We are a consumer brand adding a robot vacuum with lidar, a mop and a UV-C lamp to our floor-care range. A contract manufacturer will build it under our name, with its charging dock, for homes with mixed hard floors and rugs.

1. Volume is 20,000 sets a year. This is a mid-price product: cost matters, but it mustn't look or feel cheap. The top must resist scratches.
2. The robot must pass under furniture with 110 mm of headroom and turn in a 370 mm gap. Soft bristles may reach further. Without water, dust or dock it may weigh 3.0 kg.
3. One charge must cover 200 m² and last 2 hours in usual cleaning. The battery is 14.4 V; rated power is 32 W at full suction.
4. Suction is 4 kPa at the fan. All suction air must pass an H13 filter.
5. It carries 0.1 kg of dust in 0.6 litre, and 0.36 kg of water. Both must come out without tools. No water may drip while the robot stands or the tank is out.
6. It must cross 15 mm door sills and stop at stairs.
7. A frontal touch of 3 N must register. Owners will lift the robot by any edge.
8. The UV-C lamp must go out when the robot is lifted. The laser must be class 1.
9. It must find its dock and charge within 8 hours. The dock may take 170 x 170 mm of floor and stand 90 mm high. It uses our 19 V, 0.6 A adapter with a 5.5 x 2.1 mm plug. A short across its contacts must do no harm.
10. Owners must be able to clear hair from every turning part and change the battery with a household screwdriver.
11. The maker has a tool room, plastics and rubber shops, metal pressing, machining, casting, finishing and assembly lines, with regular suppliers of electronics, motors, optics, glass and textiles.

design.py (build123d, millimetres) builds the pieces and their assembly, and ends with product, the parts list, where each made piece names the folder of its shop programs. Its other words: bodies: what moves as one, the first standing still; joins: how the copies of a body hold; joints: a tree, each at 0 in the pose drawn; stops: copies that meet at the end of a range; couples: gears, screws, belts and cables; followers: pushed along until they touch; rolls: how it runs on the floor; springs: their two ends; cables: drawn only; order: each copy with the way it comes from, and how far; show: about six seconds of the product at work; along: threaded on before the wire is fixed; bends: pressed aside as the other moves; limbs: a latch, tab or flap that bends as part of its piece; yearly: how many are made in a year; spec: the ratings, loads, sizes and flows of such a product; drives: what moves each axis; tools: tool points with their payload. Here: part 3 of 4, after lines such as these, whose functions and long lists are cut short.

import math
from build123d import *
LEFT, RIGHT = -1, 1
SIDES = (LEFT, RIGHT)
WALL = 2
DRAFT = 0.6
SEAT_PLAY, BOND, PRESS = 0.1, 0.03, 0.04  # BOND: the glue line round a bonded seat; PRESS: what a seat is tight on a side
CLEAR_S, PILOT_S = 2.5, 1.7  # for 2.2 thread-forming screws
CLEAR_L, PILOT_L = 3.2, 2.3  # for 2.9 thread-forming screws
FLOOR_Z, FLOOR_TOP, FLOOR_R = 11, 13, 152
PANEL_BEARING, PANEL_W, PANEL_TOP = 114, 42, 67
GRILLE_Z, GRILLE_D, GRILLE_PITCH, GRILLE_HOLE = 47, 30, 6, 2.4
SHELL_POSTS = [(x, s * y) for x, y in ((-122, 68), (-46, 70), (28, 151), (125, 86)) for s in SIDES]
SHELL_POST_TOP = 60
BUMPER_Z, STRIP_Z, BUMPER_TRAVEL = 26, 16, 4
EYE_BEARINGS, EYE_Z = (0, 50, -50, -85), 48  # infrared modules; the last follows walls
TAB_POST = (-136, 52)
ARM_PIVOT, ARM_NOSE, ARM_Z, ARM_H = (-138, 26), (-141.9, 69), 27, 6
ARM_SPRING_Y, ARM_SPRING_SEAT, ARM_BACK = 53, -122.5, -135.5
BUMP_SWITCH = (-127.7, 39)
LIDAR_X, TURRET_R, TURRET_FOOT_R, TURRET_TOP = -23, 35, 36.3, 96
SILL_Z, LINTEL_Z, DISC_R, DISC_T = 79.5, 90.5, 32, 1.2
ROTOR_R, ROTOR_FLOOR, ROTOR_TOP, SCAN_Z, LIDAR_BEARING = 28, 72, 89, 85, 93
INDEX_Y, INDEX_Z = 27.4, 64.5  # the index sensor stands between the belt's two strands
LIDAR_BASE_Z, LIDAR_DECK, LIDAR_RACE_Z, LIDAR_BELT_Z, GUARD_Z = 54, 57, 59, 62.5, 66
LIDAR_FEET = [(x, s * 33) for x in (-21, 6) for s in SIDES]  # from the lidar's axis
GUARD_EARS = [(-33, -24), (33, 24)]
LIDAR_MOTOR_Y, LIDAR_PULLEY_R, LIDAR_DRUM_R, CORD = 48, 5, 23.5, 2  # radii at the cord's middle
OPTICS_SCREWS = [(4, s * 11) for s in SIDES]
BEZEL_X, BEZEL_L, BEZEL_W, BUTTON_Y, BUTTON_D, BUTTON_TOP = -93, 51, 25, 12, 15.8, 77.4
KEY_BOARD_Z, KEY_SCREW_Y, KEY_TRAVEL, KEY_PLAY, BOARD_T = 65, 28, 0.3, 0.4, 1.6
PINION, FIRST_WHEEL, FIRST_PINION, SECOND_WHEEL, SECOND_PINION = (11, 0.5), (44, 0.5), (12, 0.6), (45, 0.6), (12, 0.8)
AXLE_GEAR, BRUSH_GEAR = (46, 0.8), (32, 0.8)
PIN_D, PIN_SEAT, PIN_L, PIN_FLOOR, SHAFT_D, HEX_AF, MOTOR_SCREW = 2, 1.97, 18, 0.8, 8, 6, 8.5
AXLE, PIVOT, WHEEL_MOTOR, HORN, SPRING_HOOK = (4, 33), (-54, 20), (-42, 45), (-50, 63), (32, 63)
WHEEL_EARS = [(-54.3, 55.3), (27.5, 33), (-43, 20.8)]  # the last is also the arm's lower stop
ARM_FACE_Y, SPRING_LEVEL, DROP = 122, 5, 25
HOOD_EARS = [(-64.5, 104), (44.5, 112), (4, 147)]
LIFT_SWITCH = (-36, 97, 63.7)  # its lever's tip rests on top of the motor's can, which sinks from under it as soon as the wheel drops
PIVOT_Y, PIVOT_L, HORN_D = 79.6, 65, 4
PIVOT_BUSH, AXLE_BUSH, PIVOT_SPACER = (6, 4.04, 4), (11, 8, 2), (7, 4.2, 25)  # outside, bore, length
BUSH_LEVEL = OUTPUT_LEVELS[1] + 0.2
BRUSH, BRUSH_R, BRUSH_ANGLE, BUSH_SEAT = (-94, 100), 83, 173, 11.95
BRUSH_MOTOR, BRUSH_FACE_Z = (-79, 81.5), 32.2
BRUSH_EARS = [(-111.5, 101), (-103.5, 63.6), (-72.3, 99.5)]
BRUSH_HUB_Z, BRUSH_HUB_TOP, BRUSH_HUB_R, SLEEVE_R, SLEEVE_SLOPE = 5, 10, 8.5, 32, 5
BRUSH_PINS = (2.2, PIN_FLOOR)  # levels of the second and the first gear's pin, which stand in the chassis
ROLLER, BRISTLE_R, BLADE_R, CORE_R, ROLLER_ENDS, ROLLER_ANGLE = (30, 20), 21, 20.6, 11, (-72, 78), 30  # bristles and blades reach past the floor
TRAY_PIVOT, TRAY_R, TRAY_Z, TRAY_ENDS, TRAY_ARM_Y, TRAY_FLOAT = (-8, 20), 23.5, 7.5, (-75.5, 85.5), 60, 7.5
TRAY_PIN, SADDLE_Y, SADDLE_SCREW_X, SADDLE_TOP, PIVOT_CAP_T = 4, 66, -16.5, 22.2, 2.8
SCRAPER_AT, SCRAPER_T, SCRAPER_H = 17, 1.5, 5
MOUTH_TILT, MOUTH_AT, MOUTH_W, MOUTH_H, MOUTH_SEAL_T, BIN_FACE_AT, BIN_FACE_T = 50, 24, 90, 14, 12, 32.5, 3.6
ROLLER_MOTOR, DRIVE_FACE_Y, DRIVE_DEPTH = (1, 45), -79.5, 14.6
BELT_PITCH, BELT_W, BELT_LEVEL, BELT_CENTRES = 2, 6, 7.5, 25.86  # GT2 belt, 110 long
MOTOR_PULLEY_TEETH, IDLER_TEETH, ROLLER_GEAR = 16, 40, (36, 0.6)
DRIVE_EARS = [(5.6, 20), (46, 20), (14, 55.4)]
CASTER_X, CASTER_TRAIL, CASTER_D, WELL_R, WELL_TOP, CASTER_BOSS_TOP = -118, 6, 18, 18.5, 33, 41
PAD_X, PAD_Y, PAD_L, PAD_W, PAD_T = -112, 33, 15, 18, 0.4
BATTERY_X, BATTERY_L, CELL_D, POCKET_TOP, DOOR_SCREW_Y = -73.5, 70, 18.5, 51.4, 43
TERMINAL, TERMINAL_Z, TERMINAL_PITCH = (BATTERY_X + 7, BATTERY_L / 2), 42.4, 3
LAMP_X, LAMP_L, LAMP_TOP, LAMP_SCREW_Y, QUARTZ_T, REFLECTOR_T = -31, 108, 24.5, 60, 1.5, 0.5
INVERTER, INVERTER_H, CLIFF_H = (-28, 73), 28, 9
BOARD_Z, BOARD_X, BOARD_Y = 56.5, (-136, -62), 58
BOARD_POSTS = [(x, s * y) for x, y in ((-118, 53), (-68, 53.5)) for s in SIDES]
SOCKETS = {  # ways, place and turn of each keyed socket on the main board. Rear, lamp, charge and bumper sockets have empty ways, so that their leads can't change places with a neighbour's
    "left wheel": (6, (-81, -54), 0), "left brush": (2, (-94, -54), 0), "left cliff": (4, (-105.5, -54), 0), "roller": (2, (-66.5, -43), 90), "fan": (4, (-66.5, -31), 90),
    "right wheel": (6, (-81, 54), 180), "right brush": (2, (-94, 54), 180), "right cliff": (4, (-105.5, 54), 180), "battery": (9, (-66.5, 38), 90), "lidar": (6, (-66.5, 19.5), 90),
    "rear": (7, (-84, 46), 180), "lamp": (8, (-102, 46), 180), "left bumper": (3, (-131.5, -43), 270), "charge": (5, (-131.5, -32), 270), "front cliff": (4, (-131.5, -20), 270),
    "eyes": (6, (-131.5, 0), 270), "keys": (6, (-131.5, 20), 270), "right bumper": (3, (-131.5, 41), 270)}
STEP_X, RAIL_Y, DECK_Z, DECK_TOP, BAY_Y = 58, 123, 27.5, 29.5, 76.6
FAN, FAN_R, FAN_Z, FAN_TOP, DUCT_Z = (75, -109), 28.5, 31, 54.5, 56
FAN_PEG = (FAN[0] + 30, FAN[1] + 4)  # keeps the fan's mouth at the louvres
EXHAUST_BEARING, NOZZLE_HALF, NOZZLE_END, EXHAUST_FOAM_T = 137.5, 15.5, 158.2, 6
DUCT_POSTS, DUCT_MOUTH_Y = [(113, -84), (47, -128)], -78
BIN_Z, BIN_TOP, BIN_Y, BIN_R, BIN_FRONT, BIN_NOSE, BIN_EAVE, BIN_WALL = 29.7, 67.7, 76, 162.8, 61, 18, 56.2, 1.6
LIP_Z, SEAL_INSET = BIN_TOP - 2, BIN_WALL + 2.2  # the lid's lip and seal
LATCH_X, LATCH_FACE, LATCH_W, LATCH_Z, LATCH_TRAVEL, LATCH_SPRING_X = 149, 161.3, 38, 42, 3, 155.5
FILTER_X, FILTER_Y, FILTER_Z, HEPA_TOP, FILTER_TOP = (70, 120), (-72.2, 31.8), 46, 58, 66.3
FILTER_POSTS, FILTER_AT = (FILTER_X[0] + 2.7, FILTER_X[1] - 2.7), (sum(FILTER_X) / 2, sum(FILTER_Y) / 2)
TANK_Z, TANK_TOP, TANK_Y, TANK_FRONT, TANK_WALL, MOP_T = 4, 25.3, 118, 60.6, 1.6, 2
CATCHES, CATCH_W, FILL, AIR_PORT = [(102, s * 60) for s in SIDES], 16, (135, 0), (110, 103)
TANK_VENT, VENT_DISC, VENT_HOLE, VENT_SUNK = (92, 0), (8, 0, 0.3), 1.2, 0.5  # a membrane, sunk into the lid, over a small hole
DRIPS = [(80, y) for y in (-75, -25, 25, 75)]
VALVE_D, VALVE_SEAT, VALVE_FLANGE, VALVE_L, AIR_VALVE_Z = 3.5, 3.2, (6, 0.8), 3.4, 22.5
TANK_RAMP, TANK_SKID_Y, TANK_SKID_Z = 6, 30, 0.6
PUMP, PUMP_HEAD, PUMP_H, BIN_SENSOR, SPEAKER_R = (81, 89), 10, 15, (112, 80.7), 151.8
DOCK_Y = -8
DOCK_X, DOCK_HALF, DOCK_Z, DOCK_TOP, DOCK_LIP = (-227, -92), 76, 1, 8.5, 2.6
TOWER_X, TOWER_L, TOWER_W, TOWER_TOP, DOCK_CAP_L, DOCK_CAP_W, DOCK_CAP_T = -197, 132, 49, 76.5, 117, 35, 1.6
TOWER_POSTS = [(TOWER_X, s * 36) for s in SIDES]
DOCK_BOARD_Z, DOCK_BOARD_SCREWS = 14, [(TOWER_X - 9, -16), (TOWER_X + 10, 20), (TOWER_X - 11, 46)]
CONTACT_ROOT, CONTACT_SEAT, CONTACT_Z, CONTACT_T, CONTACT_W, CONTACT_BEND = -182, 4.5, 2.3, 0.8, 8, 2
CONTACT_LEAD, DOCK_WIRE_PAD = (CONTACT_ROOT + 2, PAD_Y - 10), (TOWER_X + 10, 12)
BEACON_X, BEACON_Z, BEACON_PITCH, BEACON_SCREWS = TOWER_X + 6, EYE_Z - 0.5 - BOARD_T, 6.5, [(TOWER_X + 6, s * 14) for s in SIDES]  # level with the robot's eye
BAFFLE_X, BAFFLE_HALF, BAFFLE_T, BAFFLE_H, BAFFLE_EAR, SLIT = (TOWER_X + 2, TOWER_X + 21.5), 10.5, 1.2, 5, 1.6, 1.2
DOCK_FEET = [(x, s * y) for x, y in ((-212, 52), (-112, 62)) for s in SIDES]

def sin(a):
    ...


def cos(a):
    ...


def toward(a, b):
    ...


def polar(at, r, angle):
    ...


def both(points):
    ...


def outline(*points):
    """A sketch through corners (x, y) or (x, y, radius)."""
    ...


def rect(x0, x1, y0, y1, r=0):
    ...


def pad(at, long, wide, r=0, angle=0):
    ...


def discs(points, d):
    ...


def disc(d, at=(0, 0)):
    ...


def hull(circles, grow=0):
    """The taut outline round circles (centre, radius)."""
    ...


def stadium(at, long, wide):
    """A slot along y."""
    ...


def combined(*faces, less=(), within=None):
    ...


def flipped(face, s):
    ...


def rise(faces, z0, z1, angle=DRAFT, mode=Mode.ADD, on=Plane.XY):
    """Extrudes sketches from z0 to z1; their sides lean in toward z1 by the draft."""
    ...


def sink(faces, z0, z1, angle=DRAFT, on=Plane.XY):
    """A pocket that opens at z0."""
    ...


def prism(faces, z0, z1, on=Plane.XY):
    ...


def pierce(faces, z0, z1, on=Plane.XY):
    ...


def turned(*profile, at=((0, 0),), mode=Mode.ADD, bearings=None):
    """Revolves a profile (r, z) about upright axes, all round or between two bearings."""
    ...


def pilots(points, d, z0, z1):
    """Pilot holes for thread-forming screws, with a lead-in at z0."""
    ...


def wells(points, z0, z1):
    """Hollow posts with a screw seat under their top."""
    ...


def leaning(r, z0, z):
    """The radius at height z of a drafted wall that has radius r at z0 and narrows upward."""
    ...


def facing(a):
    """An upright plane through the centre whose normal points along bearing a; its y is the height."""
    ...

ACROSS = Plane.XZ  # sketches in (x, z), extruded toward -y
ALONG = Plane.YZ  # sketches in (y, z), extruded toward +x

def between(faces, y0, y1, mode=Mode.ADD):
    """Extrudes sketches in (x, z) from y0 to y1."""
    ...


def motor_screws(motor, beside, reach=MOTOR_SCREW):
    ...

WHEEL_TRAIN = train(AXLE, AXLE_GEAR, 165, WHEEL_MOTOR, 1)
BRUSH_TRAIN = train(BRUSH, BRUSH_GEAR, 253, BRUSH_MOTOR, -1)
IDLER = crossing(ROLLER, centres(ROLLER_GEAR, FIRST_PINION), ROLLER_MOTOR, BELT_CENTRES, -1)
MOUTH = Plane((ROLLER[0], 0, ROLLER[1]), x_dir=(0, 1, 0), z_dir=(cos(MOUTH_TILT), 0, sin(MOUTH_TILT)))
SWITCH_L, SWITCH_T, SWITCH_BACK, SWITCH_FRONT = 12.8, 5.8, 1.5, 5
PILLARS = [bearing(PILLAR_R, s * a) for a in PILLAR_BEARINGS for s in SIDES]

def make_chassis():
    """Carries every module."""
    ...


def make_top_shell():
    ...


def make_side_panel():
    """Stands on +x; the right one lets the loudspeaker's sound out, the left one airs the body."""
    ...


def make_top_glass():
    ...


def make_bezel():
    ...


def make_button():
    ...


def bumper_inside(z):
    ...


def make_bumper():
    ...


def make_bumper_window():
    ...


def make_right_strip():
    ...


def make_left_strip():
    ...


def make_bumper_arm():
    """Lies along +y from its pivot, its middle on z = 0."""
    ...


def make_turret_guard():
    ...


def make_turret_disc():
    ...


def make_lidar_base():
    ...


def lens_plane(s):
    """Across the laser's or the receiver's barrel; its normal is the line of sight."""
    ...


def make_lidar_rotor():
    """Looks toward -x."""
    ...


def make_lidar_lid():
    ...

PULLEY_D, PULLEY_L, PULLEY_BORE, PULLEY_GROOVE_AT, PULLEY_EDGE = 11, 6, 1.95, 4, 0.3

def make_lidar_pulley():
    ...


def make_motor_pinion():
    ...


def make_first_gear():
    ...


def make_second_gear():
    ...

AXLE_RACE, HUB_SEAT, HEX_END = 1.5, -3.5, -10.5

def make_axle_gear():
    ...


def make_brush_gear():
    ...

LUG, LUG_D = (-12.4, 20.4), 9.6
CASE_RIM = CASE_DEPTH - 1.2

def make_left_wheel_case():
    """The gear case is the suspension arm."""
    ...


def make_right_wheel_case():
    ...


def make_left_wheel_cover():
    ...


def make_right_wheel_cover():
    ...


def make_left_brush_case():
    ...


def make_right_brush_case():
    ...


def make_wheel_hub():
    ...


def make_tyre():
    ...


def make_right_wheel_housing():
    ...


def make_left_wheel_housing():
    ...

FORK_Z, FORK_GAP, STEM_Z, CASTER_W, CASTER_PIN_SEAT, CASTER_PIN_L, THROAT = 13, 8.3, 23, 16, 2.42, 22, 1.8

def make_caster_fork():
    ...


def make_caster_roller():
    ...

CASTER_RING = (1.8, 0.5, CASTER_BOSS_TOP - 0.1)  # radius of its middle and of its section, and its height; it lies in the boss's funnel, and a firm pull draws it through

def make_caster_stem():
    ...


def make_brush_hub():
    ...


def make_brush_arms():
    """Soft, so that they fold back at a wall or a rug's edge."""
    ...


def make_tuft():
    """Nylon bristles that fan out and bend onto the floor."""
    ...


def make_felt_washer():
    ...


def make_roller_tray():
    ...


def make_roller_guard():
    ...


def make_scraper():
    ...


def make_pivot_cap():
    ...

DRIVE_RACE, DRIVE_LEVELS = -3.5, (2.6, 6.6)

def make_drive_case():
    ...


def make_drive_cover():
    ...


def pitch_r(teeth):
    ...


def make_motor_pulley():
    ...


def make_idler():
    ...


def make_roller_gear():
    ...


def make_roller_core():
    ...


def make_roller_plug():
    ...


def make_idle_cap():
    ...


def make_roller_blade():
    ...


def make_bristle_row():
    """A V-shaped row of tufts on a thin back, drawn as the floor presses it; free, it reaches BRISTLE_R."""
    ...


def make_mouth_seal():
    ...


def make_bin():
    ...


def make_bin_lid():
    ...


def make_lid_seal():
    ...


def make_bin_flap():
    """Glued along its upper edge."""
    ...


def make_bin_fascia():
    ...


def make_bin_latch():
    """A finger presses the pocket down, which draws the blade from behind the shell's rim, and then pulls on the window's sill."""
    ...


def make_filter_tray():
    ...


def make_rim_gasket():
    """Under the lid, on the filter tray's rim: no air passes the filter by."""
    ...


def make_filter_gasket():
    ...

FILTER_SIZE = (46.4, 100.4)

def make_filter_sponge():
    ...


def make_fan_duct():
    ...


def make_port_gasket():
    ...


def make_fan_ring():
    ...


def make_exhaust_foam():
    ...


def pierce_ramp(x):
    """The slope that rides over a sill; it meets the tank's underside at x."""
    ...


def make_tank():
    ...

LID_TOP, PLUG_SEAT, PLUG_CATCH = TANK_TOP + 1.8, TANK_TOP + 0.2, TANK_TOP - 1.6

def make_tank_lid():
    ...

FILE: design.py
def make_fill_plug():
    with BuildPart() as plug:
        prism(hull([((0, 0), 9), ((-13, 0), 4)]), PLUG_SEAT, LID_TOP)
        turned((5.3, PLUG_SEAT), (7.35, PLUG_SEAT), (7.35, PLUG_CATCH - 0.1), (7.6, PLUG_CATCH - 0.6), (6.6, PLUG_CATCH - 2.4), (5.4, PLUG_CATCH - 2.4))  # its bead catches under the lid
    return plug.part


def make_air_grommet():
    """Seals against the deck, and keeps the air's check valve on its seat."""
    foot = AIR_VALVE_Z + VALVE_FLANGE[1]
    with BuildPart() as grommet:
        turned((1.2, DECK_Z + 0.45), (2.6, DECK_Z + 0.45), (4.5, LID_TOP), (4.45, foot + 1), (3.9, foot), (1.1, foot))
    return grommet.part


def mop_plan(inset=0, nose=0):
    return combined(rect(TANK_FRONT + TANK_RAMP + nose, 175, 2 + inset - TANK_Y, TANK_Y - 2 - inset, 6), within=disc(296 - 2 * inset))[0]


def catch_window(x, y, s):
    return pad((x, y + s * 3.3), CATCH_W + 1, 2)


def make_mop_carrier():
    with BuildPart() as carrier:
        prism(mop_plan(), MOP_T, TANK_Z)
        pierce_ramp(TANK_FRONT + TANK_RAMP - 0.9)
        for (x, y), s in zip(CATCHES, SIDES):
            rise(pad((x, y + s * 1.8), CATCH_W, 2.2), TANK_Z, LID_TOP)
            sink(catch_window(x, y, s), MOP_T, TANK_TOP)
            prism(outline(*[(y + s * u, TANK_TOP + v) for u, v in ((2.2, 0), (3.6, 0), (3.6, 0.4), (2.2, 1.7))]), x + 0.5 - CATCH_W / 2, x - 0.5 + CATCH_W / 2, ALONG)
        pierce(discs(DRIPS, 5), MOP_T, TANK_Z)
    return carrier.part


def make_mop_pad():
    """Drawn as the floor presses its pile."""
    with BuildPart() as mop:
        prism(mop_plan(-0.5, 1.2), 0, MOP_T)
    return mop.part


# ---------------------------------------------------------------- underside

def make_battery_door():
    with BuildPart() as door:
        prism(pad((0, 0), 42.6, 94.6, 3), FLOOR_Z, FLOOR_TOP)
        pierce(discs(both([(0, DOOR_SCREW_Y)]), CLEAR_S), FLOOR_Z, FLOOR_TOP)
    return door.part


def make_battery_pad():
    with BuildPart() as foam:
        prism(pad((0, 0), 32, 56, 2), 0, 2)
    return foam.part


def channel(half, t, r, high):
    """The section of a sheet bent to a U: its outside is 2 x half wide, its back lies on y = 0."""
    return outline((-half, high), (-half, 0, r + t), (half, 0, r + t), (half, high), (half - t, high), (half - t, t, r), (t - half, t, r), (t - half, high))


PAD_TAB, PAD_HIGH, PAD_BEND = 5.8, 6, 0.4


def charging_pad_blank():
    half, flat = PAD_L / 2 - 0.4, PAD_L / 2 - 2.2
    with BuildPart() as contact:
        between(channel(half, PAD_T, PAD_BEND, PAD_HIGH), -PAD_TAB / 2, PAD_TAB / 2)
        prism(pad((0, 0), 2 * flat, PAD_W, 1.5), 0, PAD_T)
    return contact.part


def make_charging_pad():
    """Its two tabs pass through the floor and are folded over it."""
    half, flat, t, r = PAD_L / 2 - 0.4, PAD_L / 2 - 2.2, PAD_T, PAD_BEND
    seat = t + FLOOR_TOP - FLOOR_Z
    tip = half - t - r - (PAD_HIGH - seat + r - (r + t / 2) * math.pi / 2)
    side = [(half, 0, r + t), (half, seat + t, r + t), (tip, seat + t, 0), (tip, seat, 0), (half - t, seat, r), (half - t, t, r)]
    with BuildPart() as contact:
        between(outline(*side, *[(-x, z, k) for x, z, k in side[::-1]]), -PAD_TAB / 2, PAD_TAB / 2)
        prism(pad((0, 0), 2 * flat, PAD_W, 1.5), 0, t)
    return contact.part


REFLECTOR_HALF, REFLECTOR_HIGH, REFLECTOR_L, REFLECTOR_TAB, REFLECTOR_BEND = 7, 8, 100, 8, 0.6


def make_reflector():
    """Lies on its back."""
    with BuildPart() as reflector:
        between(channel(REFLECTOR_HALF, REFLECTOR_T, REFLECTOR_BEND, REFLECTOR_HIGH), -REFLECTOR_L / 2, REFLECTOR_L / 2)
        prism(pad((0, 0), REFLECTOR_TAB, 2 * LAMP_SCREW_Y + 8, 2), 0, REFLECTOR_T)
        pierce(discs(both([(0, LAMP_SCREW_Y)]), CLEAR_S), 0, REFLECTOR_T)
    return reflector.part


# ---------------------------------------------------------------- dock

def dock_plan(inset=0):
    (x0, x1), half = DOCK_X, DOCK_HALF - inset
    return outline((x0 + inset, -half, 31 - inset), (x1 - inset, -half, 16 - inset), (x1 - inset, half, 16 - inset), (x0 + inset, half, 31 - inset))


def dock_side(drop):
    knee = TOWER_X + TOWER_W / 2 + 2
    return outline((-240, 0), (-80, 0), (-80, DOCK_LIP - drop), (DOCK_X[1] - 14, DOCK_LIP - drop), (knee, DOCK_TOP - drop), (-240, DOCK_TOP - drop))


def make_dock_base():
    with BuildPart() as room:
        rise(dock_plan(WALL), DOCK_Z, 4)
        rise(dock_plan(WALL + 0.1), 4, DOCK_TOP - WALL, 50)
        between(dock_side(WALL), -80, 80, Mode.INTERSECT)
    with BuildPart() as base:
        rise(dock_plan(), DOCK_Z, 4.6, 2)
        rise(dock_plan(0.13), 4.6, DOCK_TOP, 50)
        between(dock_side(0), -80, 80, Mode.INTERSECT)
        add(room.part, mode=Mode.SUBTRACT)
        rise(combined(*discs(DOCK_FEET[:2], 9.6), less=discs(DOCK_FEET[:2], 6.4)), DOCK_TOP - WALL + 0.1, DOCK_Z)
        prism(discs(DOCK_FEET[2:], 9.6), DOCK_Z, DOCK_Z + 1.8)
        prism(combined(stadium((TOWER_X, 0), TOWER_L - 4.3, TOWER_W - 4.3), less=[stadium((TOWER_X, 0), TOWER_L - 7, TOWER_W - 7), pad((TOWER_X, 62), 16, 12)]), DOCK_TOP, DOCK_TOP + 1.5)
        wells(TOWER_POSTS, DOCK_TOP - WALL, TOWER_TOP - 13)
        rise(discs(DOCK_BOARD_SCREWS, 5), DOCK_TOP, DOCK_BOARD_Z)
        pilots(DOCK_BOARD_SCREWS, PILOT_S, DOCK_BOARD_Z, DOCK_TOP - 1)
        rise(discs(both([(CONTACT_ROOT, PAD_Y)]), 5), DOCK_TOP - 1, CONTACT_SEAT + CONTACT_T)
        rise(discs(both([(CONTACT_ROOT, PAD_Y)]), 5), DOCK_TOP - 1, DOCK_TOP + 4)
        pilots(both([(CONTACT_ROOT, PAD_Y)]), PILOT_S, CONTACT_SEAT + CONTACT_T, DOCK_TOP + 4)
        pierce([rect(-144, -80, -25, 25, 8)] + [pad((-118, s * PAD_Y), 38, CONTACT_W + 2, 1) for s in SIDES] + discs(both([CONTACT_LEAD]), 3), 0, DOCK_TOP)
    return base.part


BEACON_SEAT = BEACON_Z + BOARD_T + BAFFLE_EAR


def make_beacon_baffle():
    """An opaque hood with a chamber for each of the three diodes: the middle one shines through a slit, and each outer one only to its own side.."""
    (x0, x1), t, half, fin = BAFFLE_X, BAFFLE_T, BAFFLE_HALF, BEACON_PITCH / 2
    middle = combined(rect(x0 + t, x1 - t, t / 2 - fin, fin - t / 2), rect(x1 - 2 * t, x1 + 1, -SLIT / 2, SLIT / 2))
    outer = outline((x0 + t, fin + t / 2), (x1 - t, fin + t / 2), (x1 - t, BEACON_PITCH), (x1 + 1, BEACON_PITCH), (x1 + 1, half + 1), (x0 + 9, half + 1), (x0 + 9, half - t), (x0 + t, half - t))
    with BuildPart() as baffle:
        rise(rect(x0, x1, -half, half), 0, BAFFLE_H)
        prism(stadium((BEACON_SCREWS[0][0], 0), 2 * BEACON_SCREWS[1][1] + 7, 7), 0, BAFFLE_EAR)
        sink([*middle, *[flipped(outer, s) for s in SIDES]], 0, BAFFLE_H - t)
        pierce(discs(BEACON_SCREWS, CLEAR_S), 0, BAFFLE_EAR)
    return baffle.part


def make_dock_tower():
    """Its black PC lets the beacon's infrared light through."""
    at = (TOWER_X, 0)
    with BuildPart() as room:
        rise(stadium(at, TOWER_L - 2 * WALL, TOWER_W - 2 * WALL), DOCK_TOP, TOWER_TOP - DOCK_CAP_T - 1.6)
        fillet(room.faces().sort_by(Axis.Z)[-1].edges(), 1.5)
    with BuildPart() as tower:
        rise(stadium(at, TOWER_L, TOWER_W), DOCK_TOP, TOWER_TOP)
        fillet(tower.faces().sort_by(Axis.Z)[-1].edges(), 5)
        add(room.part, mode=Mode.SUBTRACT)
        pierce(stadium(at, DOCK_CAP_L + 0.6, DOCK_CAP_W + 0.6), TOWER_TOP - DOCK_CAP_T + 0.4, TOWER_TOP)
        rise(discs(TOWER_POSTS, 6.4), TOWER_TOP - DOCK_CAP_T - 1, TOWER_TOP - 13)
        pilots(TOWER_POSTS, PILOT_L, TOWER_TOP - 13, TOWER_TOP - DOCK_CAP_T - 1)
        rise(discs(BEACON_SCREWS, 5.4), TOWER_TOP - DOCK_CAP_T - 1, BEACON_SEAT)
        pilots(BEACON_SCREWS, PILOT_S, BEACON_SEAT, BEACON_SEAT + 9)
        pierce(disc(4, at), TOWER_TOP - 5, TOWER_TOP)
        between(outline((TOWER_X - 6.2, DOCK_TOP), (TOWER_X + 6.2, DOCK_TOP), (TOWER_X + 5.9, 28, 2), (TOWER_X - 5.9, 28, 2)), 60, 70, Mode.SUBTRACT)  # the supply's socket
    return tower.part


def make_dock_cap():
    with BuildPart() as cap:
        prism(stadium((0, 0), DOCK_CAP_L, DOCK_CAP_W), 0, DOCK_CAP_T)
        fillet(cap.faces().sort_by(Axis.Z)[-1].edges(), 1)
        turned((0, 0), (1.5 + BOND, 0), (1.5 + BOND, DOCK_CAP_T - 0.6), (2.3, DOCK_CAP_T - 0.6), (2.7, DOCK_CAP_T), (0, DOCK_CAP_T), mode=Mode.SUBTRACT)
    return cap.part


# The underside of a contact spring as the robot presses it: corners (x, z), bent 45 degrees at each. Free, it stands 2 higher.
CONTACT_RISE = FLOOR_Z - PAD_T - CONTACT_T - CONTACT_Z
CONTACT_PATH = [(CONTACT_ROOT - 6, CONTACT_SEAT), (CONTACT_ROOT + 5, CONTACT_SEAT), (CONTACT_ROOT + 5 + CONTACT_SEAT - CONTACT_Z, CONTACT_Z),  # the step keeps its screw clear of a wet floor
                (PAD_X - 4 - CONTACT_RISE, CONTACT_Z), (PAD_X - 4, CONTACT_Z + CONTACT_RISE), (PAD_X + 4, CONTACT_Z + CONTACT_RISE), (PAD_X + 10.5, CONTACT_Z + CONTACT_RISE - 6.5)]


def make_dock_contact():
    a, m, n, b, c, d, e = CONTACT_PATH
    t, r = CONTACT_T, CONTACT_BEND
    mitre = t * sin(22.5) / cos(22.5)
    with BuildPart() as contact:
        between(outline(a, (*m, r), (*n, r + t), (*b, r + t), (*c, r), (*d, r), e, polar(e, t, 45), (d[0] + mitre, d[1] + t, r + t), (c[0] - mitre, c[1] + t, r + t), (b[0] - mitre, b[1] + t, r),
                        (n[0] + mitre, n[1] + t, r), (m[0] + mitre, m[1] + t, r + t), (a[0], a[1] + t)), -CONTACT_W / 2, CONTACT_W / 2)
        pierce(disc(CLEAR_S, (CONTACT_ROOT, 0)), 0, DOCK_TOP)
    return contact.part


# ---------------------------------------------------------------- circuit boards

BOARD_CORNERS = [(BOARD_X[1], -BOARD_Y), (BOARD_X[1], BOARD_Y), (BOARD_X[0] + 8, BOARD_Y), (BOARD_X[0], BOARD_Y - 8), (BOARD_X[0], 8 - BOARD_Y), (BOARD_X[0] + 8, -BOARD_Y)]
KEY_BOARD_CORNERS = [(BEZEL_X + x, y) for x, y in ((11, -32), (11, 32), (-11, 32), (-11, -32))]
DOCK_BOARD_CORNERS = [(TOWER_X + x, y) for x, y in ((14, -22), (14, 25), (-4, 25), (-6.5, 28), (-6.5, 39), (-3, 43), (7, 43), (7, 62), (-7, 62), (-16, 52), (-16, -22))]
BEACON_BOARD_CORNERS = [(BAFFLE_X[1], -24), (BAFFLE_X[1], 19), (BAFFLE_X[0], 19), (BAFFLE_X[0], -24)]


def board(corners, holes, d):
    with BuildPart() as plate:
        prism(outline(*corners), 0, BOARD_T)
        pierce(discs(holes, d), 0, BOARD_T)
    return plate.part


def make_main_board():
    return board(BOARD_CORNERS, BOARD_POSTS, 3.2)


def make_key_board():
    return board(KEY_BOARD_CORNERS, both([(BEZEL_X, KEY_SCREW_Y)]), 2.7)


def make_dock_board():
    return board(DOCK_BOARD_CORNERS, DOCK_BOARD_SCREWS, 2.7)


def make_beacon_board():
    return board(BEACON_BOARD_CORNERS, BEACON_SCREWS, 2.7)


# ---------------------------------------------------------------- springs and bought parts

def tube(outer, bore, long, edge=0):
    with BuildPart() as ring:
        prism(disc(outer), 0, long)
        if bore:
            pierce(disc(bore), 0, long)
        if edge:
            chamfer(ring.edges().filter_by(GeomType.CIRCLE).group_by(SortBy.RADIUS)[-1], edge)
    return ring.part


# Coil springs: wire, outside, active coils, free length, fitted length
WHEEL_SPRING = (0.7, 6, 47, 43, SPRING_HOOK[0] - HORN[0] - HORN_D / 2 - 1.5)  # its hooks round the two pins are not drawn
BUMPER_SPRING = (0.35, 4.6, 8, 19, ARM_SPRING_SEAT - ARM_BACK)
LATCH_SPRING = (0.45, 5.4, 9, 17, LATCH_Z - BIN_Z - BIN_WALL)


def coil(wire, outer, coils, free, fitted):
    return tube(outer, outer - 2 * wire, fitted)


def make_wheel_spring():
    return coil(*WHEEL_SPRING)


def make_bumper_spring():
    return coil(*BUMPER_SPRING)


def make_latch_spring():
    return coil(*LATCH_SPRING)


def pan_screw(d, long, head, high, point):
    with BuildPart() as screw:
        turned((0, -long), (d / 2 - 0.4 * d * (point > 0.5) - 0.3 * (point <= 0.5), -long), (d / 2, point - long), (d / 2, 0), (head / 2, 0), (head / 2, high, high / 2), (0, high))
        pierce(combined(pad((0, 0), d, d / 4), pad((0, 0), d / 4, d)), high * 0.4, high)
    return screw.part


def tapping_screw(d, long):
    return pan_screw(d, long, 1.9 * d, 0.83 * d, 0.8 * d)


def machine_screw(d, long):
    return pan_screw(d, long, min(2 * d, 5.6), 0.8 * d, 0.3)


def make_caster_ring():
    """An O-ring, drawn flat where it grips the stem."""
    r, half, z = CASTER_RING
    with BuildPart() as ring:
        turned((r - half, z - half), (r + half, z - half, 0.45), (r + half, z + half, 0.45), (r - half, z + half))
    return ring.part


def motor_can(d, long, boss, boss_high, shaft, screw_at, thread, encoder=False):
    """A brushed motor: its face on z = 0, its screws along x."""
    with BuildPart() as can:
        turned((0, boss_high), (boss / 2, boss_high), (boss / 2, 0), (d / 2, 0, 0.9), (d / 2, 2.5 - long), (d / 2 - 0.5, 2.5 - long), (d / 2 - 0.5, -long), (boss / 2, -long), (boss / 2, -long - 1), (0, -long - 1))
        prism([pad((s * d * 0.33, 0), 0.4, 2.4) for s in SIDES], -long, -long - 2.5)
        if encoder:  # its board and Hall sensor
            prism(disc(d - 1), -long - 1, -long - 2.2)
            prism(pad((0, 8), 4, 1.5), -long - 2.2, -long - 5)
        pierce(disc(shaft + 0.04), boss_high, -long - 3 if encoder else -3)
        pierce(discs([(s * screw_at, 0) for s in SIDES], thread), 0, -4)
    return can.part


def motor_shaft(d, long, tail=2.9, magnet=0):
    with BuildPart() as shaft:
        turned((0, -tail), (d / 2, -tail), (d / 2, long - 0.2), (d / 2 - 0.2, long), (0, long))
        if magnet:
            prism(disc(magnet), -tail, 2 - tail)
    return shaft.part


MOTOR_370, MOTOR_385, MOTOR_300 = (24.4, 30.8, 6.4, 1.7, 2, MOTOR_SCREW, 3), (27.7, 37.8, 10, 2, 2.3, 8, 2.5), (24.4, 12.3, 6, 1.2, 2, MOTOR_SCREW, 2)
EXHAUST, NOZZLE_Z, IMPELLER_R = facing(EXHAUST_BEARING), (FAN_Z + 3.6, FAN_TOP - 1.5), 25


def make_fan_housing():
    """About the robot's centre."""
    volute = [(FAN, FAN_R), *[(tuple(EXHAUST.from_local_coords((s * (NOZZLE_HALF - 2), 0, NOZZLE_END - 2)))[:2], 2) for s in SIDES]]
    with BuildPart() as housing:
        prism(hull(volute), FAN_Z, FAN_TOP)
        pierce(hull(volute, -1.5), *NOZZLE_Z)
        pierce(rect(2 - NOZZLE_HALF, NOZZLE_HALF - 2, *NOZZLE_Z), NOZZLE_END - 2, NOZZLE_END, EXHAUST)
        prism(disc(24, FAN), FAN_Z + 3, FAN_Z + 11)  # the stator
        pierce(disc(3.04, FAN), FAN_Z + 4, FAN_Z + 11)
        pierce(disc(26, FAN), FAN_TOP - 2, FAN_TOP)
        pierce([disc(10.2, FAN), disc(3.2, FAN_PEG)], FAN_Z, FAN_Z + 2.2)
    return housing.part


def make_impeller():
    z = FAN_Z + 11.5
    with BuildPart() as impeller:
        turned((0, FAN_Z + 4.2), (1.5, FAN_Z + 4.2), (1.5, z), (IMPELLER_R, z), (IMPELLER_R, z + 1), (7, z + 1), (2, z + 5), (0, z + 5))
        prism([Rot(Z=40 * k) * pad((17, 3.6), 15.5, 0.9, 0, 35) for k in range(9)], z + 1, z + 8.5)
        turned((12, z + 8.5), (IMPELLER_R, z + 8.5), (IMPELLER_R, z + 9.5), (12, z + 9.5))
    return impeller.part


SWITCH_HINGE, SWITCH_REACH, SWITCH_LIFT = (-5.4, 5.3), 10.8, 12.5


def make_switch_case():
    with BuildPart() as case:
        prism(rect(-SWITCH_L / 2, SWITCH_L / 2, -SWITCH_BACK, SWITCH_FRONT, 0.3), -SWITCH_T / 2, SWITCH_T / 2)
        prism([rect(x - 0.25, x + 0.25, -4.5, -1.5) for x in (-5.08, 0, 5.08)], -0.6, 0.6)
        pierce(discs([(s * 3.25, 0) for s in SIDES], 2), -3, 3)
        pierce(disc(1.3, SWITCH_HINGE), -1.7, 1.7)
    return case.part


def make_switch_lever():
    with BuildPart() as lever:
        prism(combined(disc(1.2), rect(0, SWITCH_REACH, -0.15, 0.15)), -1.6, 1.6)
    return lever.part


def make_key_switch():
    with BuildPart() as case:
        prism(pad((0, 0), 6, 6), 0, 3.4)
        pierce(disc(3.6), 2.4 - KEY_TRAVEL, 3.4)
    return case.part


def make_cliff_sensor():
    with BuildPart() as sensor:
        prism(pad((0, 0), 7, 16, 0.8), 0, CLIFF_H)
        prism(pad((0, 0), 4.2, 12.6, 0.8), -1.6, 0)
        pierce(discs(both([(0, 3.2)]), 3.2), -1.6, 1)
    return sensor.part


def make_bumper_eye():
    """Infrared emitter and receiver on a board that follows the bumper's wall."""
    z0, z1 = EYE_Z - 6, EYE_Z + 5
    with BuildPart() as eye:
        turned((bumper_inside(z0) - 1.2, z0), (bumper_inside(z0) - 0.03, z0), (bumper_inside(z1) - 0.03, z1), (bumper_inside(z1) - 1.2, z1), bearings=(-4.5, 4.5))
        prism(discs([(s * 3.2, EYE_Z) for s in SIDES], 4), 160.5, 162.6, facing(0))
    return eye.part


def make_battery():
    with BuildPart() as pack:
        between(hull([((a * CELL_D / 2, b * CELL_D / 2), CELL_D / 2) for a in SIDES for b in SIDES]), -BATTERY_L / 2, BATTERY_L / 2)
        between(discs([(a * (CELL_D + 2.2), 0) for a in SIDES] + [(0, a * (CELL_D + 2.2)) for a in SIDES], 8), -BATTERY_L / 2, BATTERY_L / 2 - 5, Mode.SUBTRACT)
    return pack.part


def make_battery_terminal():
    """Three sprung contacts that wipe on the pack's end as it goes in; drawn pressed."""
    with BuildPart() as terminal:
        prism(combined(rect(-6.5, 6.5, 0.5, 1.7), rect(-4.8, 4.8, 1, 5), rect(-6.5, 6.5, 4.1, 8)), 0, 8)
        prism([pad((k * TERMINAL_PITCH, 0.3), 1.6, 0.6) for k in (-1, 0, 1)], 2, 5)
    return terminal.part


def make_uv_lamp():
    """A quartz tube between two silicone end blocks."""
    z0 = FLOOR_TOP + QUARTZ_T
    with BuildPart() as lamp:
        between(disc(6, (0, (z0 + LAMP_TOP) / 2)), 8 - LAMP_L / 2, LAMP_L / 2 - 8)
        prism([pad((0, s * (LAMP_L / 2 - 4)), 11.6, 8, 1) for s in SIDES], z0, LAMP_TOP)
    return lamp.part


def block(long, wide, high, r=0.5):
    with BuildPart() as unit:
        prism(pad((0, 0), long, wide, r), 0, high)
    return unit.part


def make_pump():
    with BuildPart() as pump:
        prism(pad((0, 0), 36, 12, 0.5), 0, 6)
        prism(disc(12, (0, 8)), -18, 2, ALONG)  # motor
        prism(pad((PUMP_HEAD, 0), 16, 12, 0.5), 6, PUMP_H)  # diaphragm head
        prism(disc(3, (PUMP_HEAD, 0)), PUMP_H, PUMP_H + 5)
    return pump.part


def make_check_valve():
    """A duckbill, drawn shut: it passes downward."""
    r = VALVE_D / 2
    with BuildPart() as valve:
        prism(disc(VALVE_D), 0, -VALVE_L)
        between(outline((-r - 1, 0), (-r - 1, -1), (-0.3, -VALVE_L), (0.3, -VALVE_L), (r + 1, -1), (r + 1, 0)), -r, r, Mode.INTERSECT)
        prism(disc(VALVE_FLANGE[0]), 0, VALVE_FLANGE[1])
        turned((0, VALVE_FLANGE[1]), (1, VALVE_FLANGE[1]), (1, -1.8), (0, 0.4 - VALVE_L), mode=Mode.SUBTRACT)
    return valve.part


def make_speaker():
    with BuildPart() as speaker:
        turned((0, 0), (10, 0), (10, 4), (9, 4), (4, 2.6), (0, 3.4))
    return speaker.part


def make_optics():
    """Laser and line sensor in one frame, about the lidar's axis."""
    seat = ROTOR_FLOOR + 6.6
    with BuildPart() as optics:
        prism(rect(-12, 8, -17, 17, 3), seat, seat + 1.6)
        prism(rect(-12, 0.5, -17, 17, 2), seat, ROTOR_TOP - 0.6)
        for s in SIDES:
            prism(disc(7, (0, SCAN_Z - 0.3)), -11, 0, lens_plane(s))
            pierce(disc(5, (0, SCAN_Z - 0.3)), -0.4, 0, lens_plane(s))
        pierce(discs(OPTICS_SCREWS, CLEAR_S), seat, seat + 2)
    return optics.part


def make_index_sensor():
    with BuildPart() as fork:
        prism(pad((0, 0), 5, 6.2), 0, 6.5)
        pierce(pad((0, -0.4), 6, 2.7), 3, 6.5)
    return fork.part


def make_lidar_belt():
    path = hull([((0, 0), LIDAR_DRUM_R), ((0, LIDAR_MOTOR_Y), LIDAR_PULLEY_R)]).outer_wire()
    with BuildPart() as belt:
        with BuildSketch(Plane(path @ 0, z_dir=path % 0)):
            Circle(CORD / 2)
        sweep(path=path)
    return belt.part


def make_roller_belt():
    """Drawn without its teeth."""
    wheels = [(ROLLER_MOTOR, pitch_r(MOTOR_PULLEY_TEETH)), (IDLER, pitch_r(IDLER_TEETH))]
    with BuildPart() as belt:
        prism(combined(hull(wheels, 0.38), less=[hull(wheels, -0.25)]), BELT_LEVEL, BELT_LEVEL + BELT_W)
    return belt.part


def make_hepa_filter():
    long, wide = FILTER_SIZE[1], FILTER_SIZE[0]
    pleats = [(2 - long / 2 + k * (long - 4) / 32, 0.5 + 6.4 * (k % 2)) for k in range(33)]
    with BuildPart() as hepa:
        prism(combined(pad((0, 0), wide + 0.3, long + 0.3, 0.6), less=[pad((0, 0), wide - 4, long - 5)]), 0, 8)
        prism(outline(*pleats, *[(y, z + 0.7) for y, z in pleats[::-1]]), 1 - wide / 2, wide / 2 - 1, ALONG)
    return hepa.part


def make_light_pipe():
    with BuildPart() as pipe:
        turned((0, -48), (1.5, -48), (1.5, 0), (2.2, 0), (2.2, 0.3), (1.2, 0.8, 1.5), (0, 0.8))
    return pipe.part


def make_dock_foot():
    with BuildPart() as foot:
        turned((0, -DOCK_Z), (4.2, -DOCK_Z), (5, 0), (0, 0))
    return foot.part


def socket_size(ways):
    """JST PH header, 2 mm pitch."""
    return 2 * ways + 1.9, 4.5


def socket(ways):
    long, wide = socket_size(ways)
    with BuildPart() as header:
        prism(pad((0, 0), long, wide), 0, 6)
        pierce([pad((0, 0), long - 1, wide - 1)], 1.5, 6)
        pierce(pad((0, wide / 2), 1.2, 1.2), 2, 6)  # keyway
    return header.part


def plug(ways):
    long, wide = socket_size(ways)
    with BuildPart() as housing:
        prism(combined(pad((0, 0), long - 0.96, wide - 0.96), pad((0, wide / 2 - 0.4), 1, 0.8)), 2.1, 6.1)
        prism(pad((0, 0), long - 0.96, wide - 0.96), 1.5, 2.1)
        prism(pad((0, 0), long - 0.1, wide - 0.4), 6.1, 7.4)
    return housing.part


# ---------------------------------------------------------------- places

UP, DOWN, AHEAD, BEHIND = (0, 0, 1), (0, 0, -1), (-1, 0, 0), (1, 0, 0)
OVER = Rot(X=180)
SIDE_NAMES = {LEFT: "left", RIGHT: "right"}
LIDAR, DOCK = Pos(LIDAR_X, 0, 0), Pos(0, DOCK_Y, 0)
HEAD = LIDAR * Rot(Z=LIDAR_BEARING)
DRIVE = Plane((0, DRIVE_FACE_Y, 0), x_dir=BEHIND, z_dir=(0, -1, 0)).location
IDLE_END = Plane((ROLLER[0], 0, ROLLER[1]), x_dir=BEHIND, z_dir=(0, 1, 0)).location
ROLL = IDLE_END * Rot(Z=-ROLLER_ANGLE)
BRUSH_BOX = Plane((0, 0, BRUSH_FACE_Z), x_dir=BEHIND, z_dir=DOWN).location
BOARD_TOP, KEY_BOARD_TOP = BOARD_Z + BOARD_T, KEY_BOARD_Z + BOARD_T
SPEAKER = facing(-PANEL_BEARING).location * Location((0, GRILLE_Z, leaning(SPEAKER_R, FLOOR_TOP - 0.5, GRILLE_Z) + BOND), (-DRAFT, 0, 0))

FLAP = MOUTH.location * Pos(0, 2, BIN_FACE_AT + BIN_FACE_T)


def wheel_box(s):
    return Plane((0, s * ARM_FACE_Y, 0), x_dir=BEHIND, z_dir=(0, s, 0)).location


def spot(box, s, at, level=0, angle=0):
    """A place in a gear case; the right side mirrors the left."""
    return box * Location((at[0], -s * at[1], level), (0, 0, -s * angle))


def meshed(a, angle, size_a, b, size_b):
    """The angle at which the gear at b meshes with the one at a."""
    way = toward(a, b)
    return way + 180 + 180 / size_b[0] - (angle - way) * size_a[0] / size_b[0]


def gear_angles(shafts, size, angle):
    second = meshed(shafts[0], angle, size, shafts[1], SECOND_PINION)
    first = meshed(shafts[1], second, SECOND_WHEEL, shafts[2], FIRST_PINION)
    return angle, second, first, meshed(shafts[2], first, FIRST_WHEEL, shafts[3], PINION)


# The four gear cases: left and right wheel, left and right brush.
CASES = [(wheel_box(s), s, WHEEL_TRAIN, gear_angles(WHEEL_TRAIN, AXLE_GEAR, 0)) for s in SIDES] + [(BRUSH_BOX, s, BRUSH_TRAIN, gear_angles(BRUSH_TRAIN, BRUSH_GEAR, BRUSH_ANGLE)) for s in SIDES]
WHEEL_CASES, BRUSH_CASES = CASES[:2], CASES[2:]


def on_shaft(k, cases=CASES, level=0):
    return [spot(box, s, shafts[k], level, angles[k]) for box, s, shafts, angles in cases]


def motors(cases):
    return [spot(box, s, shafts[3], 0, toward(shafts[3], shafts[2]) + 90) for box, s, shafts, _ in cases]


def from_above(points, z, frame=Location()):
    return [frame * Pos(*p, z) for p in points]


def from_below(points, z, frame=Location()):
    return [frame * Pos(*p, z) * OVER for p in points]


def along(at, way):
    return Plane(at, z_dir=way).location


BRUSHES = [Location((BRUSH[0], s * BRUSH[1], 0), (0, 0, s * BRUSH_ANGLE)) for s in SIDES]
SWITCHES = [Plane((LIFT_SWITCH[0], s * LIFT_SWITCH[1], LIFT_SWITCH[2]), x_dir=AHEAD, z_dir=(0, -1, 0)).location for s in SIDES] + [
    Plane((BUMP_SWITCH[0], s * BUMP_SWITCH[1], ARM_Z + SWITCH_T / 2), x_dir=(0, s, 0), z_dir=(0, 0, s)).location for s in SIDES]
LIFT_PRESSED = 5.7  # the lever's slope while the robot stands on its wheels
LEVERS = [place * Location((*SWITCH_HINGE, 0), (0, 0, slope)) for place, slope in zip(SWITCHES, (LIFT_PRESSED, LIFT_PRESSED, SWITCH_LIFT, SWITCH_LIFT))]
BUMPER_POSTS = [(p, z) for points, z in ((both([TAB_POST]), STRIP_Z + 2.3), (both([ARM_PIVOT]), ARM_Z + ARM_H + 0.3)) for p in points]

WASHER = (8, 2.7, 0.8)  # DIN 9021

SCREWS = {  # those that go into motors have a locking patch
    "Screw 2.9x9.5": {
        "shell": from_below(SHELL_POSTS, SHELL_POST_TOP - 2.2), "housings": from_below(both(HOOD_EARS), FLOOR_TOP + 0.5), "board": from_above(BOARD_POSTS, BOARD_TOP),
        "lidar": from_above(LIDAR_FEET, LIDAR_DECK, LIDAR), "duct": from_above(DUCT_POSTS, DUCT_Z + WALL), "tower": from_below(TOWER_POSTS, TOWER_TOP - 15.2, DOCK),
        **{f"{SIDE_NAMES[s]} hub": [spot(wheel_box(s), s, AXLE, HEX_END - WALL) * OVER] for s in SIDES}},
    "Screw 2.2x6.5": {
        **{f"{SIDE_NAMES[s]} cover": [spot(wheel_box(s), s, p, CASE_RIM + 1.4) for p in WHEEL_EARS] for s in SIDES},
        **{f"{SIDE_NAMES[s]} brush": from_below([(BRUSH[0], s * BRUSH[1])], BRUSH_HUB_Z) for s in SIDES},
        "brush cases": from_below(both(BRUSH_EARS), FLOOR_TOP + 0.5), "drive cover": from_above(DRIVE_EARS[2:], DRIVE_DEPTH + 2.2, DRIVE),
        "reflector": from_above(both([(LAMP_X, LAMP_SCREW_Y)]), LAMP_TOP + REFLECTOR_T),
        "tabs": [Pos(*p, z + WASHER[2]) for p, z in BUMPER_POSTS[:2]], "arms": [Pos(*p, z + WASHER[2]) for p, z in BUMPER_POSTS[2:]],
        "guard": from_above(GUARD_EARS, GUARD_Z + WALL, LIDAR), "optics": from_above(OPTICS_SCREWS, ROTOR_FLOOR + 8.2, HEAD),
        "keys": from_below(both([(BEZEL_X, KEY_SCREW_Y)]), KEY_BOARD_Z), "door": from_below(both([(BATTERY_X, DOOR_SCREW_Y)]), FLOOR_Z),
        "dock board": from_above(DOCK_BOARD_SCREWS, DOCK_BOARD_Z + BOARD_T, DOCK), "contacts": from_below(both([(CONTACT_ROOT, PAD_Y)]), CONTACT_SEAT, DOCK)},
    "Screw 2.2x9.5": {"strips": from_below(PILLARS, BUMPER_Z - 3), "pivot caps": from_above(both([(SADDLE_SCREW_X, SADDLE_Y)]), SADDLE_TOP + PIVOT_CAP_T),
                      "beacon": from_below(BEACON_SCREWS, BEACON_Z, DOCK)},
    "Screw 2.2x22": {"drive case": from_above(DRIVE_EARS[:2], DRIVE_DEPTH + 2.2, DRIVE)},
    "Screw M3x5": {f"motor {k}": [spot(box, s, p, WALL) for p in motor_screws(shafts[3], shafts[2])] for k, (box, s, shafts, _) in enumerate(CASES, 1)},
    "Screw M2.5x5": {"roller motor": from_above(motor_screws(ROLLER_MOTOR, IDLER, 8), WALL, DRIVE)},
    "Screw M2x5": {"lidar motor": from_above(motor_screws((0, LIDAR_MOTOR_Y), (0, 0)), LIDAR_DECK, LIDAR)},
}


def screw_places(piece):
    return [place for places in SCREWS[piece].values() for place in places]


def screws(*uses):
    """The names of the screws for these uses."""
    return [f"{piece}-{k}" for piece, group in SCREWS.items() for k, use in enumerate([use for use, places in group.items() for _ in places], 1) if use in uses]


def socket_places(ways):
    return [Location((*at, BOARD_TOP), (0, 0, turn)) for n, at, turn in SOCKETS.values() if n == ways]


def socket_name(use, kind="Socket"):
    ways = SOCKETS[use][0]
    return f"{kind} {ways} way-{[u for u in SOCKETS if SOCKETS[u][0] == ways].index(use) + 1}"


def copies(piece, places):
    return [piece.moved(place) for place in places]


if __name__ == "__main__":
    assembly = Compound(children=[
        Location() * make_chassis(),  # Chassis-1
        Location() * make_top_shell(),  # Top shell-1
        Location() * make_top_glass(),  # Top glass-1
        *copies(make_side_panel(), [Rot(Z=s * (180 - PANEL_BEARING)) for s in SIDES]),  # Side panel
        Pos(BEZEL_X, 0, 0) * make_bezel(),  # Bezel-1
        *copies(make_button(), from_above(both([(BEZEL_X, BUTTON_Y)]), 0)),  # Button
        Pos(0, 0, KEY_BOARD_Z) * make_key_board(),  # Key board-1
        *copies(make_key_switch(), from_above(both([(BEZEL_X, BUTTON_Y)]), KEY_BOARD_TOP)),  # Key switch
        *copies(tube(3.5, 0, 1.9), from_above(both([(BEZEL_X, BUTTON_Y)]), KEY_BOARD_TOP + 2.4)),  # Key plunger
        Location() * make_bumper(),  # Bumper-1
        Location() * make_bumper_window(),  # Bumper window-1
        Location() * make_left_strip(),  # Left strip-1
        Location() * make_right_strip(),  # Right strip-1
        *copies(make_bumper_eye(), [Rot(Z=a) for a in EYE_BEARINGS]),  # Bumper eye
        *copies(make_bumper_arm(), [Location((ARM_PIVOT[0], s * ARM_PIVOT[1], ARM_Z + ARM_H / 2), (90 - 90 * s, 0, 0)) for s in SIDES]),  # Bumper arm
        *copies(make_bumper_spring(), [along((ARM_BACK, s * ARM_SPRING_Y, ARM_Z + ARM_H / 2), BEHIND) for s in SIDES]),  # Bumper spring
        *copies(tube(*WASHER), [Pos(*p, z) for p, z in BUMPER_POSTS]),  # Washer
        *copies(make_switch_case(), SWITCHES),  # Microswitch
        *copies(make_switch_lever(), LEVERS),  # Microswitch lever
        LIDAR * make_turret_guard(),  # Turret guard-1
        LIDAR * Pos(Z=TURRET_TOP - DISC_T) * make_turret_disc(),  # Turret disc-1
        LIDAR * make_lidar_base(),  # Lidar base-1
        HEAD * make_lidar_rotor(),  # Lidar rotor-1
        HEAD * make_lidar_lid(),  # Lidar lid-1
        HEAD * make_optics(),  # Lidar optics-1
        LIDAR * Pos(Z=LIDAR_RACE_Z) * tube(23.8, 20, 7),  # Lidar bearing inner-1
        LIDAR * Pos(Z=LIDAR_RACE_Z) * tube(32, 23.9, 7, 0.3),  # Lidar bearing outer-1
        *copies(tube(18, 8, 2), from_above([(LIDAR_X, 0)], LIDAR_RACE_Z + 8) + from_above([(LIDAR_X, 0)], ROTOR_FLOOR - 2)),  # Lidar coil
        LIDAR * Pos(0, INDEX_Y, INDEX_Z) * make_index_sensor(),  # Index sensor-1
        LIDAR * Pos(0, LIDAR_MOTOR_Y, LIDAR_BASE_Z) * motor_can(*MOTOR_300),  # Lidar motor-1
        LIDAR * Pos(0, LIDAR_MOTOR_Y, LIDAR_BASE_Z) * motor_shaft(2, 10),  # Lidar motor shaft-1
        LIDAR * Pos(0, LIDAR_MOTOR_Y, LIDAR_BELT_Z - PULLEY_GROOVE_AT) * make_lidar_pulley(),  # Lidar pulley-1
        LIDAR * Pos(Z=LIDAR_BELT_Z) * make_lidar_belt(),  # Lidar belt-1
        Location() * make_left_wheel_housing(),  # Left wheel housing-1
        Location() * make_right_wheel_housing(),  # Right wheel housing-1
        wheel_box(LEFT) * make_left_wheel_case(),  # Left wheel case-1
        wheel_box(RIGHT) * make_right_wheel_case(),  # Right wheel case-1
        wheel_box(LEFT) * make_left_wheel_cover(),  # Left wheel cover-1
        wheel_box(RIGHT) * make_right_wheel_cover(),  # Right wheel cover-1
        *copies(motor_can(*MOTOR_370, encoder=True), motors(WHEEL_CASES)),  # Wheel motor
        *copies(motor_shaft(2, 8, 35.6, 12), motors(WHEEL_CASES)),  # Wheel motor shaft
        *copies(make_motor_pinion(), on_shaft(3)),  # Motor pinion
        *copies(make_first_gear(), on_shaft(2)),  # First gear
        *copies(make_second_gear(), on_shaft(1)),  # Second gear
        *copies(tube(PIN_D, 0, PIN_L, 0.2), [place for k in (1, 2) for place in on_shaft(k, WHEEL_CASES, PIN_FLOOR) + on_shaft(k, BRUSH_CASES, BRUSH_PINS[k - 1])]),  # Gear pin
        *copies(make_axle_gear(), on_shaft(0, WHEEL_CASES)),  # Axle gear
        *copies(tube(10.6, 8, 5), on_shaft(0, WHEEL_CASES, HUB_SEAT)),  # Axle bearing inner
        *copies(tube(16, 10.7, 5, 0.3), on_shaft(0, WHEEL_CASES, HUB_SEAT)),  # Axle bearing outer
        *copies(tube(*AXLE_BUSH, 0.2), on_shaft(0, WHEEL_CASES, BUSH_LEVEL)),  # Axle bush
        *copies(make_wheel_hub(), on_shaft(0, WHEEL_CASES)),  # Wheel hub
        *copies(make_tyre(), on_shaft(0, WHEEL_CASES)),  # Tyre
        *copies(tube(4, 0, PIVOT_L, 0.4), [along((PIVOT[0], s * PIVOT_Y, PIVOT[1]), (0, s, 0)) for s in SIDES]),  # Pivot pin
        *copies(tube(*PIVOT_BUSH, 0.3), [spot(wheel_box(s), s, PIVOT, level) for s in SIDES for level in (LUG[0], LUG[1] - PIVOT_BUSH[2])]),  # Pivot bush
        *copies(tube(*PIVOT_SPACER), [spot(wheel_box(s), s, PIVOT, LUG[0] - PIVOT_SPACER[2] - 0.1) for s in SIDES]),  # Pivot spacer
        *copies(make_wheel_spring(), [along((HORN[0] + HORN_D / 2, s * (ARM_FACE_Y + SPRING_LEVEL), HORN[1]), BEHIND) for s in SIDES]),  # Wheel spring
        BRUSH_BOX * make_left_brush_case(),  # Left brush case-1
        BRUSH_BOX * make_right_brush_case(),  # Right brush case-1
        *copies(motor_can(*MOTOR_370), motors(BRUSH_CASES)),  # Brush motor
        *copies(motor_shaft(2, 8), motors(BRUSH_CASES)),  # Brush motor shaft
        *copies(make_brush_gear(), on_shaft(0, BRUSH_CASES)),  # Brush gear
        *copies(tube(12, SHAFT_D, 4, 0.3), from_above(both([BRUSH]), FLOOR_Z)),  # Brush bush
        *copies(make_felt_washer(), from_above(both([BRUSH]), BRUSH_HUB_TOP) + [ROLL * Pos(Z=ROLLER_ENDS[0] - 1)]),  # Felt washer
        *copies(make_brush_hub(), BRUSHES),  # Brush hub
        *copies(make_brush_arms(), BRUSHES),  # Brush arms
        *copies(make_tuft(), [brush * Rot(Z=120 * k) for brush in BRUSHES for k in range(3)]),  # Tuft
        Location() * make_roller_tray(),  # Roller tray-1
        Location() * make_roller_guard(),  # Roller guard-1
        Plane((ROLLER[0] + SCRAPER_AT, 0, TRAY_Z - WALL), x_dir=UP, z_dir=AHEAD).location * make_scraper(),  # Scraper-1
        *copies(make_pivot_cap(), from_above(both([(0, SADDLE_Y)]), 0)),  # Pivot cap
        MOUTH.location * Pos(Z=MOUTH_AT) * make_mouth_seal(),  # Mouth seal-1
        DRIVE * make_drive_case(),  # Drive case-1
        DRIVE * make_drive_cover(),  # Drive cover-1
        spot(DRIVE, LEFT, ROLLER_MOTOR, 0, toward(ROLLER_MOTOR, IDLER) + 90) * motor_can(*MOTOR_385),  # Roller motor-1
        spot(DRIVE, LEFT, ROLLER_MOTOR) * motor_shaft(2.3, 12),  # Roller motor shaft-1
        spot(DRIVE, LEFT, ROLLER_MOTOR) * make_motor_pulley(),  # Motor pulley-1
        spot(DRIVE, LEFT, IDLER, 0, meshed(ROLLER, ROLLER_ANGLE, ROLLER_GEAR, IDLER, FIRST_PINION)) * make_idler(),  # Idler-1
        spot(DRIVE, LEFT, IDLER, -0.15) * tube(PIN_D, 0, 16, 0.2),  # Idler pin-1
        DRIVE * make_roller_belt(),  # Roller belt-1
        spot(DRIVE, LEFT, ROLLER, 0, ROLLER_ANGLE) * make_roller_gear(),  # Roller gear-1
        spot(DRIVE, LEFT, ROLLER, DRIVE_RACE - 0.4) * tube(12.9, 10, 5),  # Drive bearing inner-1
        spot(DRIVE, LEFT, ROLLER, DRIVE_RACE - 0.4) * tube(19, 13, 5, 0.3),  # Drive bearing outer-1
        ROLL * make_roller_core(),  # Roller core-1
        ROLL * make_roller_plug(),  # Roller plug-1
        IDLE_END * make_idle_cap(),  # Idle cap-1
        ROLL * Pos(Z=ROLLER_ENDS[1] + 1) * tube(6.9, 5, 5),  # Idle bearing inner-1
        ROLL * Pos(Z=ROLLER_ENDS[1] + 1) * tube(11, 7, 5, 0.3),  # Idle bearing outer-1
        *copies(make_roller_blade(), [ROLL * Plane((0, 0, 0), x_dir=UP, z_dir=(s, 0, 0)).location for s in SIDES]),  # Roller blade
        *copies(make_bristle_row(), [ROLL, ROLL * Rot(Z=180)]),  # Bristle row
        Pos(CASTER_X, 0, 0) * make_caster_fork(),  # Caster fork-1
        Pos(CASTER_X, 0, 0) * make_caster_stem(),  # Caster stem-1
        Pos(CASTER_X, 0, 0) * make_caster_ring(),  # Caster ring-1
        along((CASTER_X + CASTER_TRAIL, 0, CASTER_D / 2), (0, 1, 0)) * make_caster_roller(),  # Caster roller-1
        along((CASTER_X + CASTER_TRAIL, -CASTER_PIN_L / 2, CASTER_D / 2), (0, 1, 0)) * tube(2.5, 0, CASTER_PIN_L, 0.25),  # Caster axle-1
        Location() * make_bin(),  # Bin-1
        Location() * make_bin_lid(),  # Bin lid-1
        Pos(Z=LIP_Z) * make_lid_seal(),  # Lid seal-1
        Pos(Z=LIP_Z) * make_rim_gasket(),  # Rim gasket-1
        Location() * make_bin_fascia(),  # Bin fascia-1
        Location() * make_bin_latch(),  # Bin latch-1
        Pos(LATCH_SPRING_X, 0, BIN_Z + BIN_WALL) * make_latch_spring(),  # Latch spring-1
        FLAP * make_bin_flap(),  # Bin flap-1
        along((BIN_SENSOR[0] + 5.5, leaning(BIN_Y - BIN_WALL, BIN_Z + BIN_WALL, BIN_TOP), BIN_Z + BIN_WALL + 2), (0, -1, 0)) * tube(4, 0, 2),  # Bin magnet-1
        Location() * make_filter_tray(),  # Filter tray-1
        Pos(0, FILTER_Y[0] + 0.08, 0) * ACROSS.location * make_filter_gasket(),  # Filter gasket-1
        Pos(*FILTER_AT, FILTER_Z + 1.5) * block(*FILTER_SIZE, 0.5, 1),  # Prefilter-1
        Pos(*FILTER_AT, FILTER_Z + 2) * make_filter_sponge(),  # Filter sponge-1
        Pos(*FILTER_AT, HEPA_TOP - 8) * make_hepa_filter(),  # HEPA filter-1
        Location() * make_fan_duct(),  # Fan duct-1
        Pos(0, DUCT_MOUTH_Y + 3, 0) * ACROSS.location * make_port_gasket(),  # Port gasket-1
        Location() * make_fan_housing(),  # Fan housing-1
        Pos(*FAN, 0) * make_impeller(),  # Impeller-1
        *copies(make_fan_ring(), [Pos(*FAN, z - 0.25) for z in (DECK_TOP, FAN_TOP)]),  # Fan ring
        EXHAUST.location * Pos(0, sum(NOZZLE_Z) / 2, NOZZLE_END) * make_exhaust_foam(),  # Exhaust foam-1
        Location() * make_tank(),  # Tank-1
        Location() * make_tank_lid(),  # Tank lid-1
        Pos(*FILL, 0) * make_fill_plug(),  # Fill plug-1
        Pos(*AIR_PORT, 0) * make_air_grommet(),  # Air grommet-1
        Pos(*TANK_VENT, LID_TOP - VENT_SUNK) * tube(*VENT_DISC),  # Tank vent-1
        *copies(make_check_valve(), from_above(DRIPS, TANK_Z + TANK_WALL) + from_above([AIR_PORT], AIR_VALVE_Z)),  # Check valve
        Location() * make_mop_carrier(),  # Mop carrier-1
        Location() * make_mop_pad(),  # Mop pad-1
        Pos(*PUMP, DECK_TOP) * make_pump(),  # Pump-1
        SPEAKER * make_speaker(),  # Loudspeaker-1
        Pos(*BIN_SENSOR, DECK_TOP) * block(12, 3, 4),  # Bin sensor-1
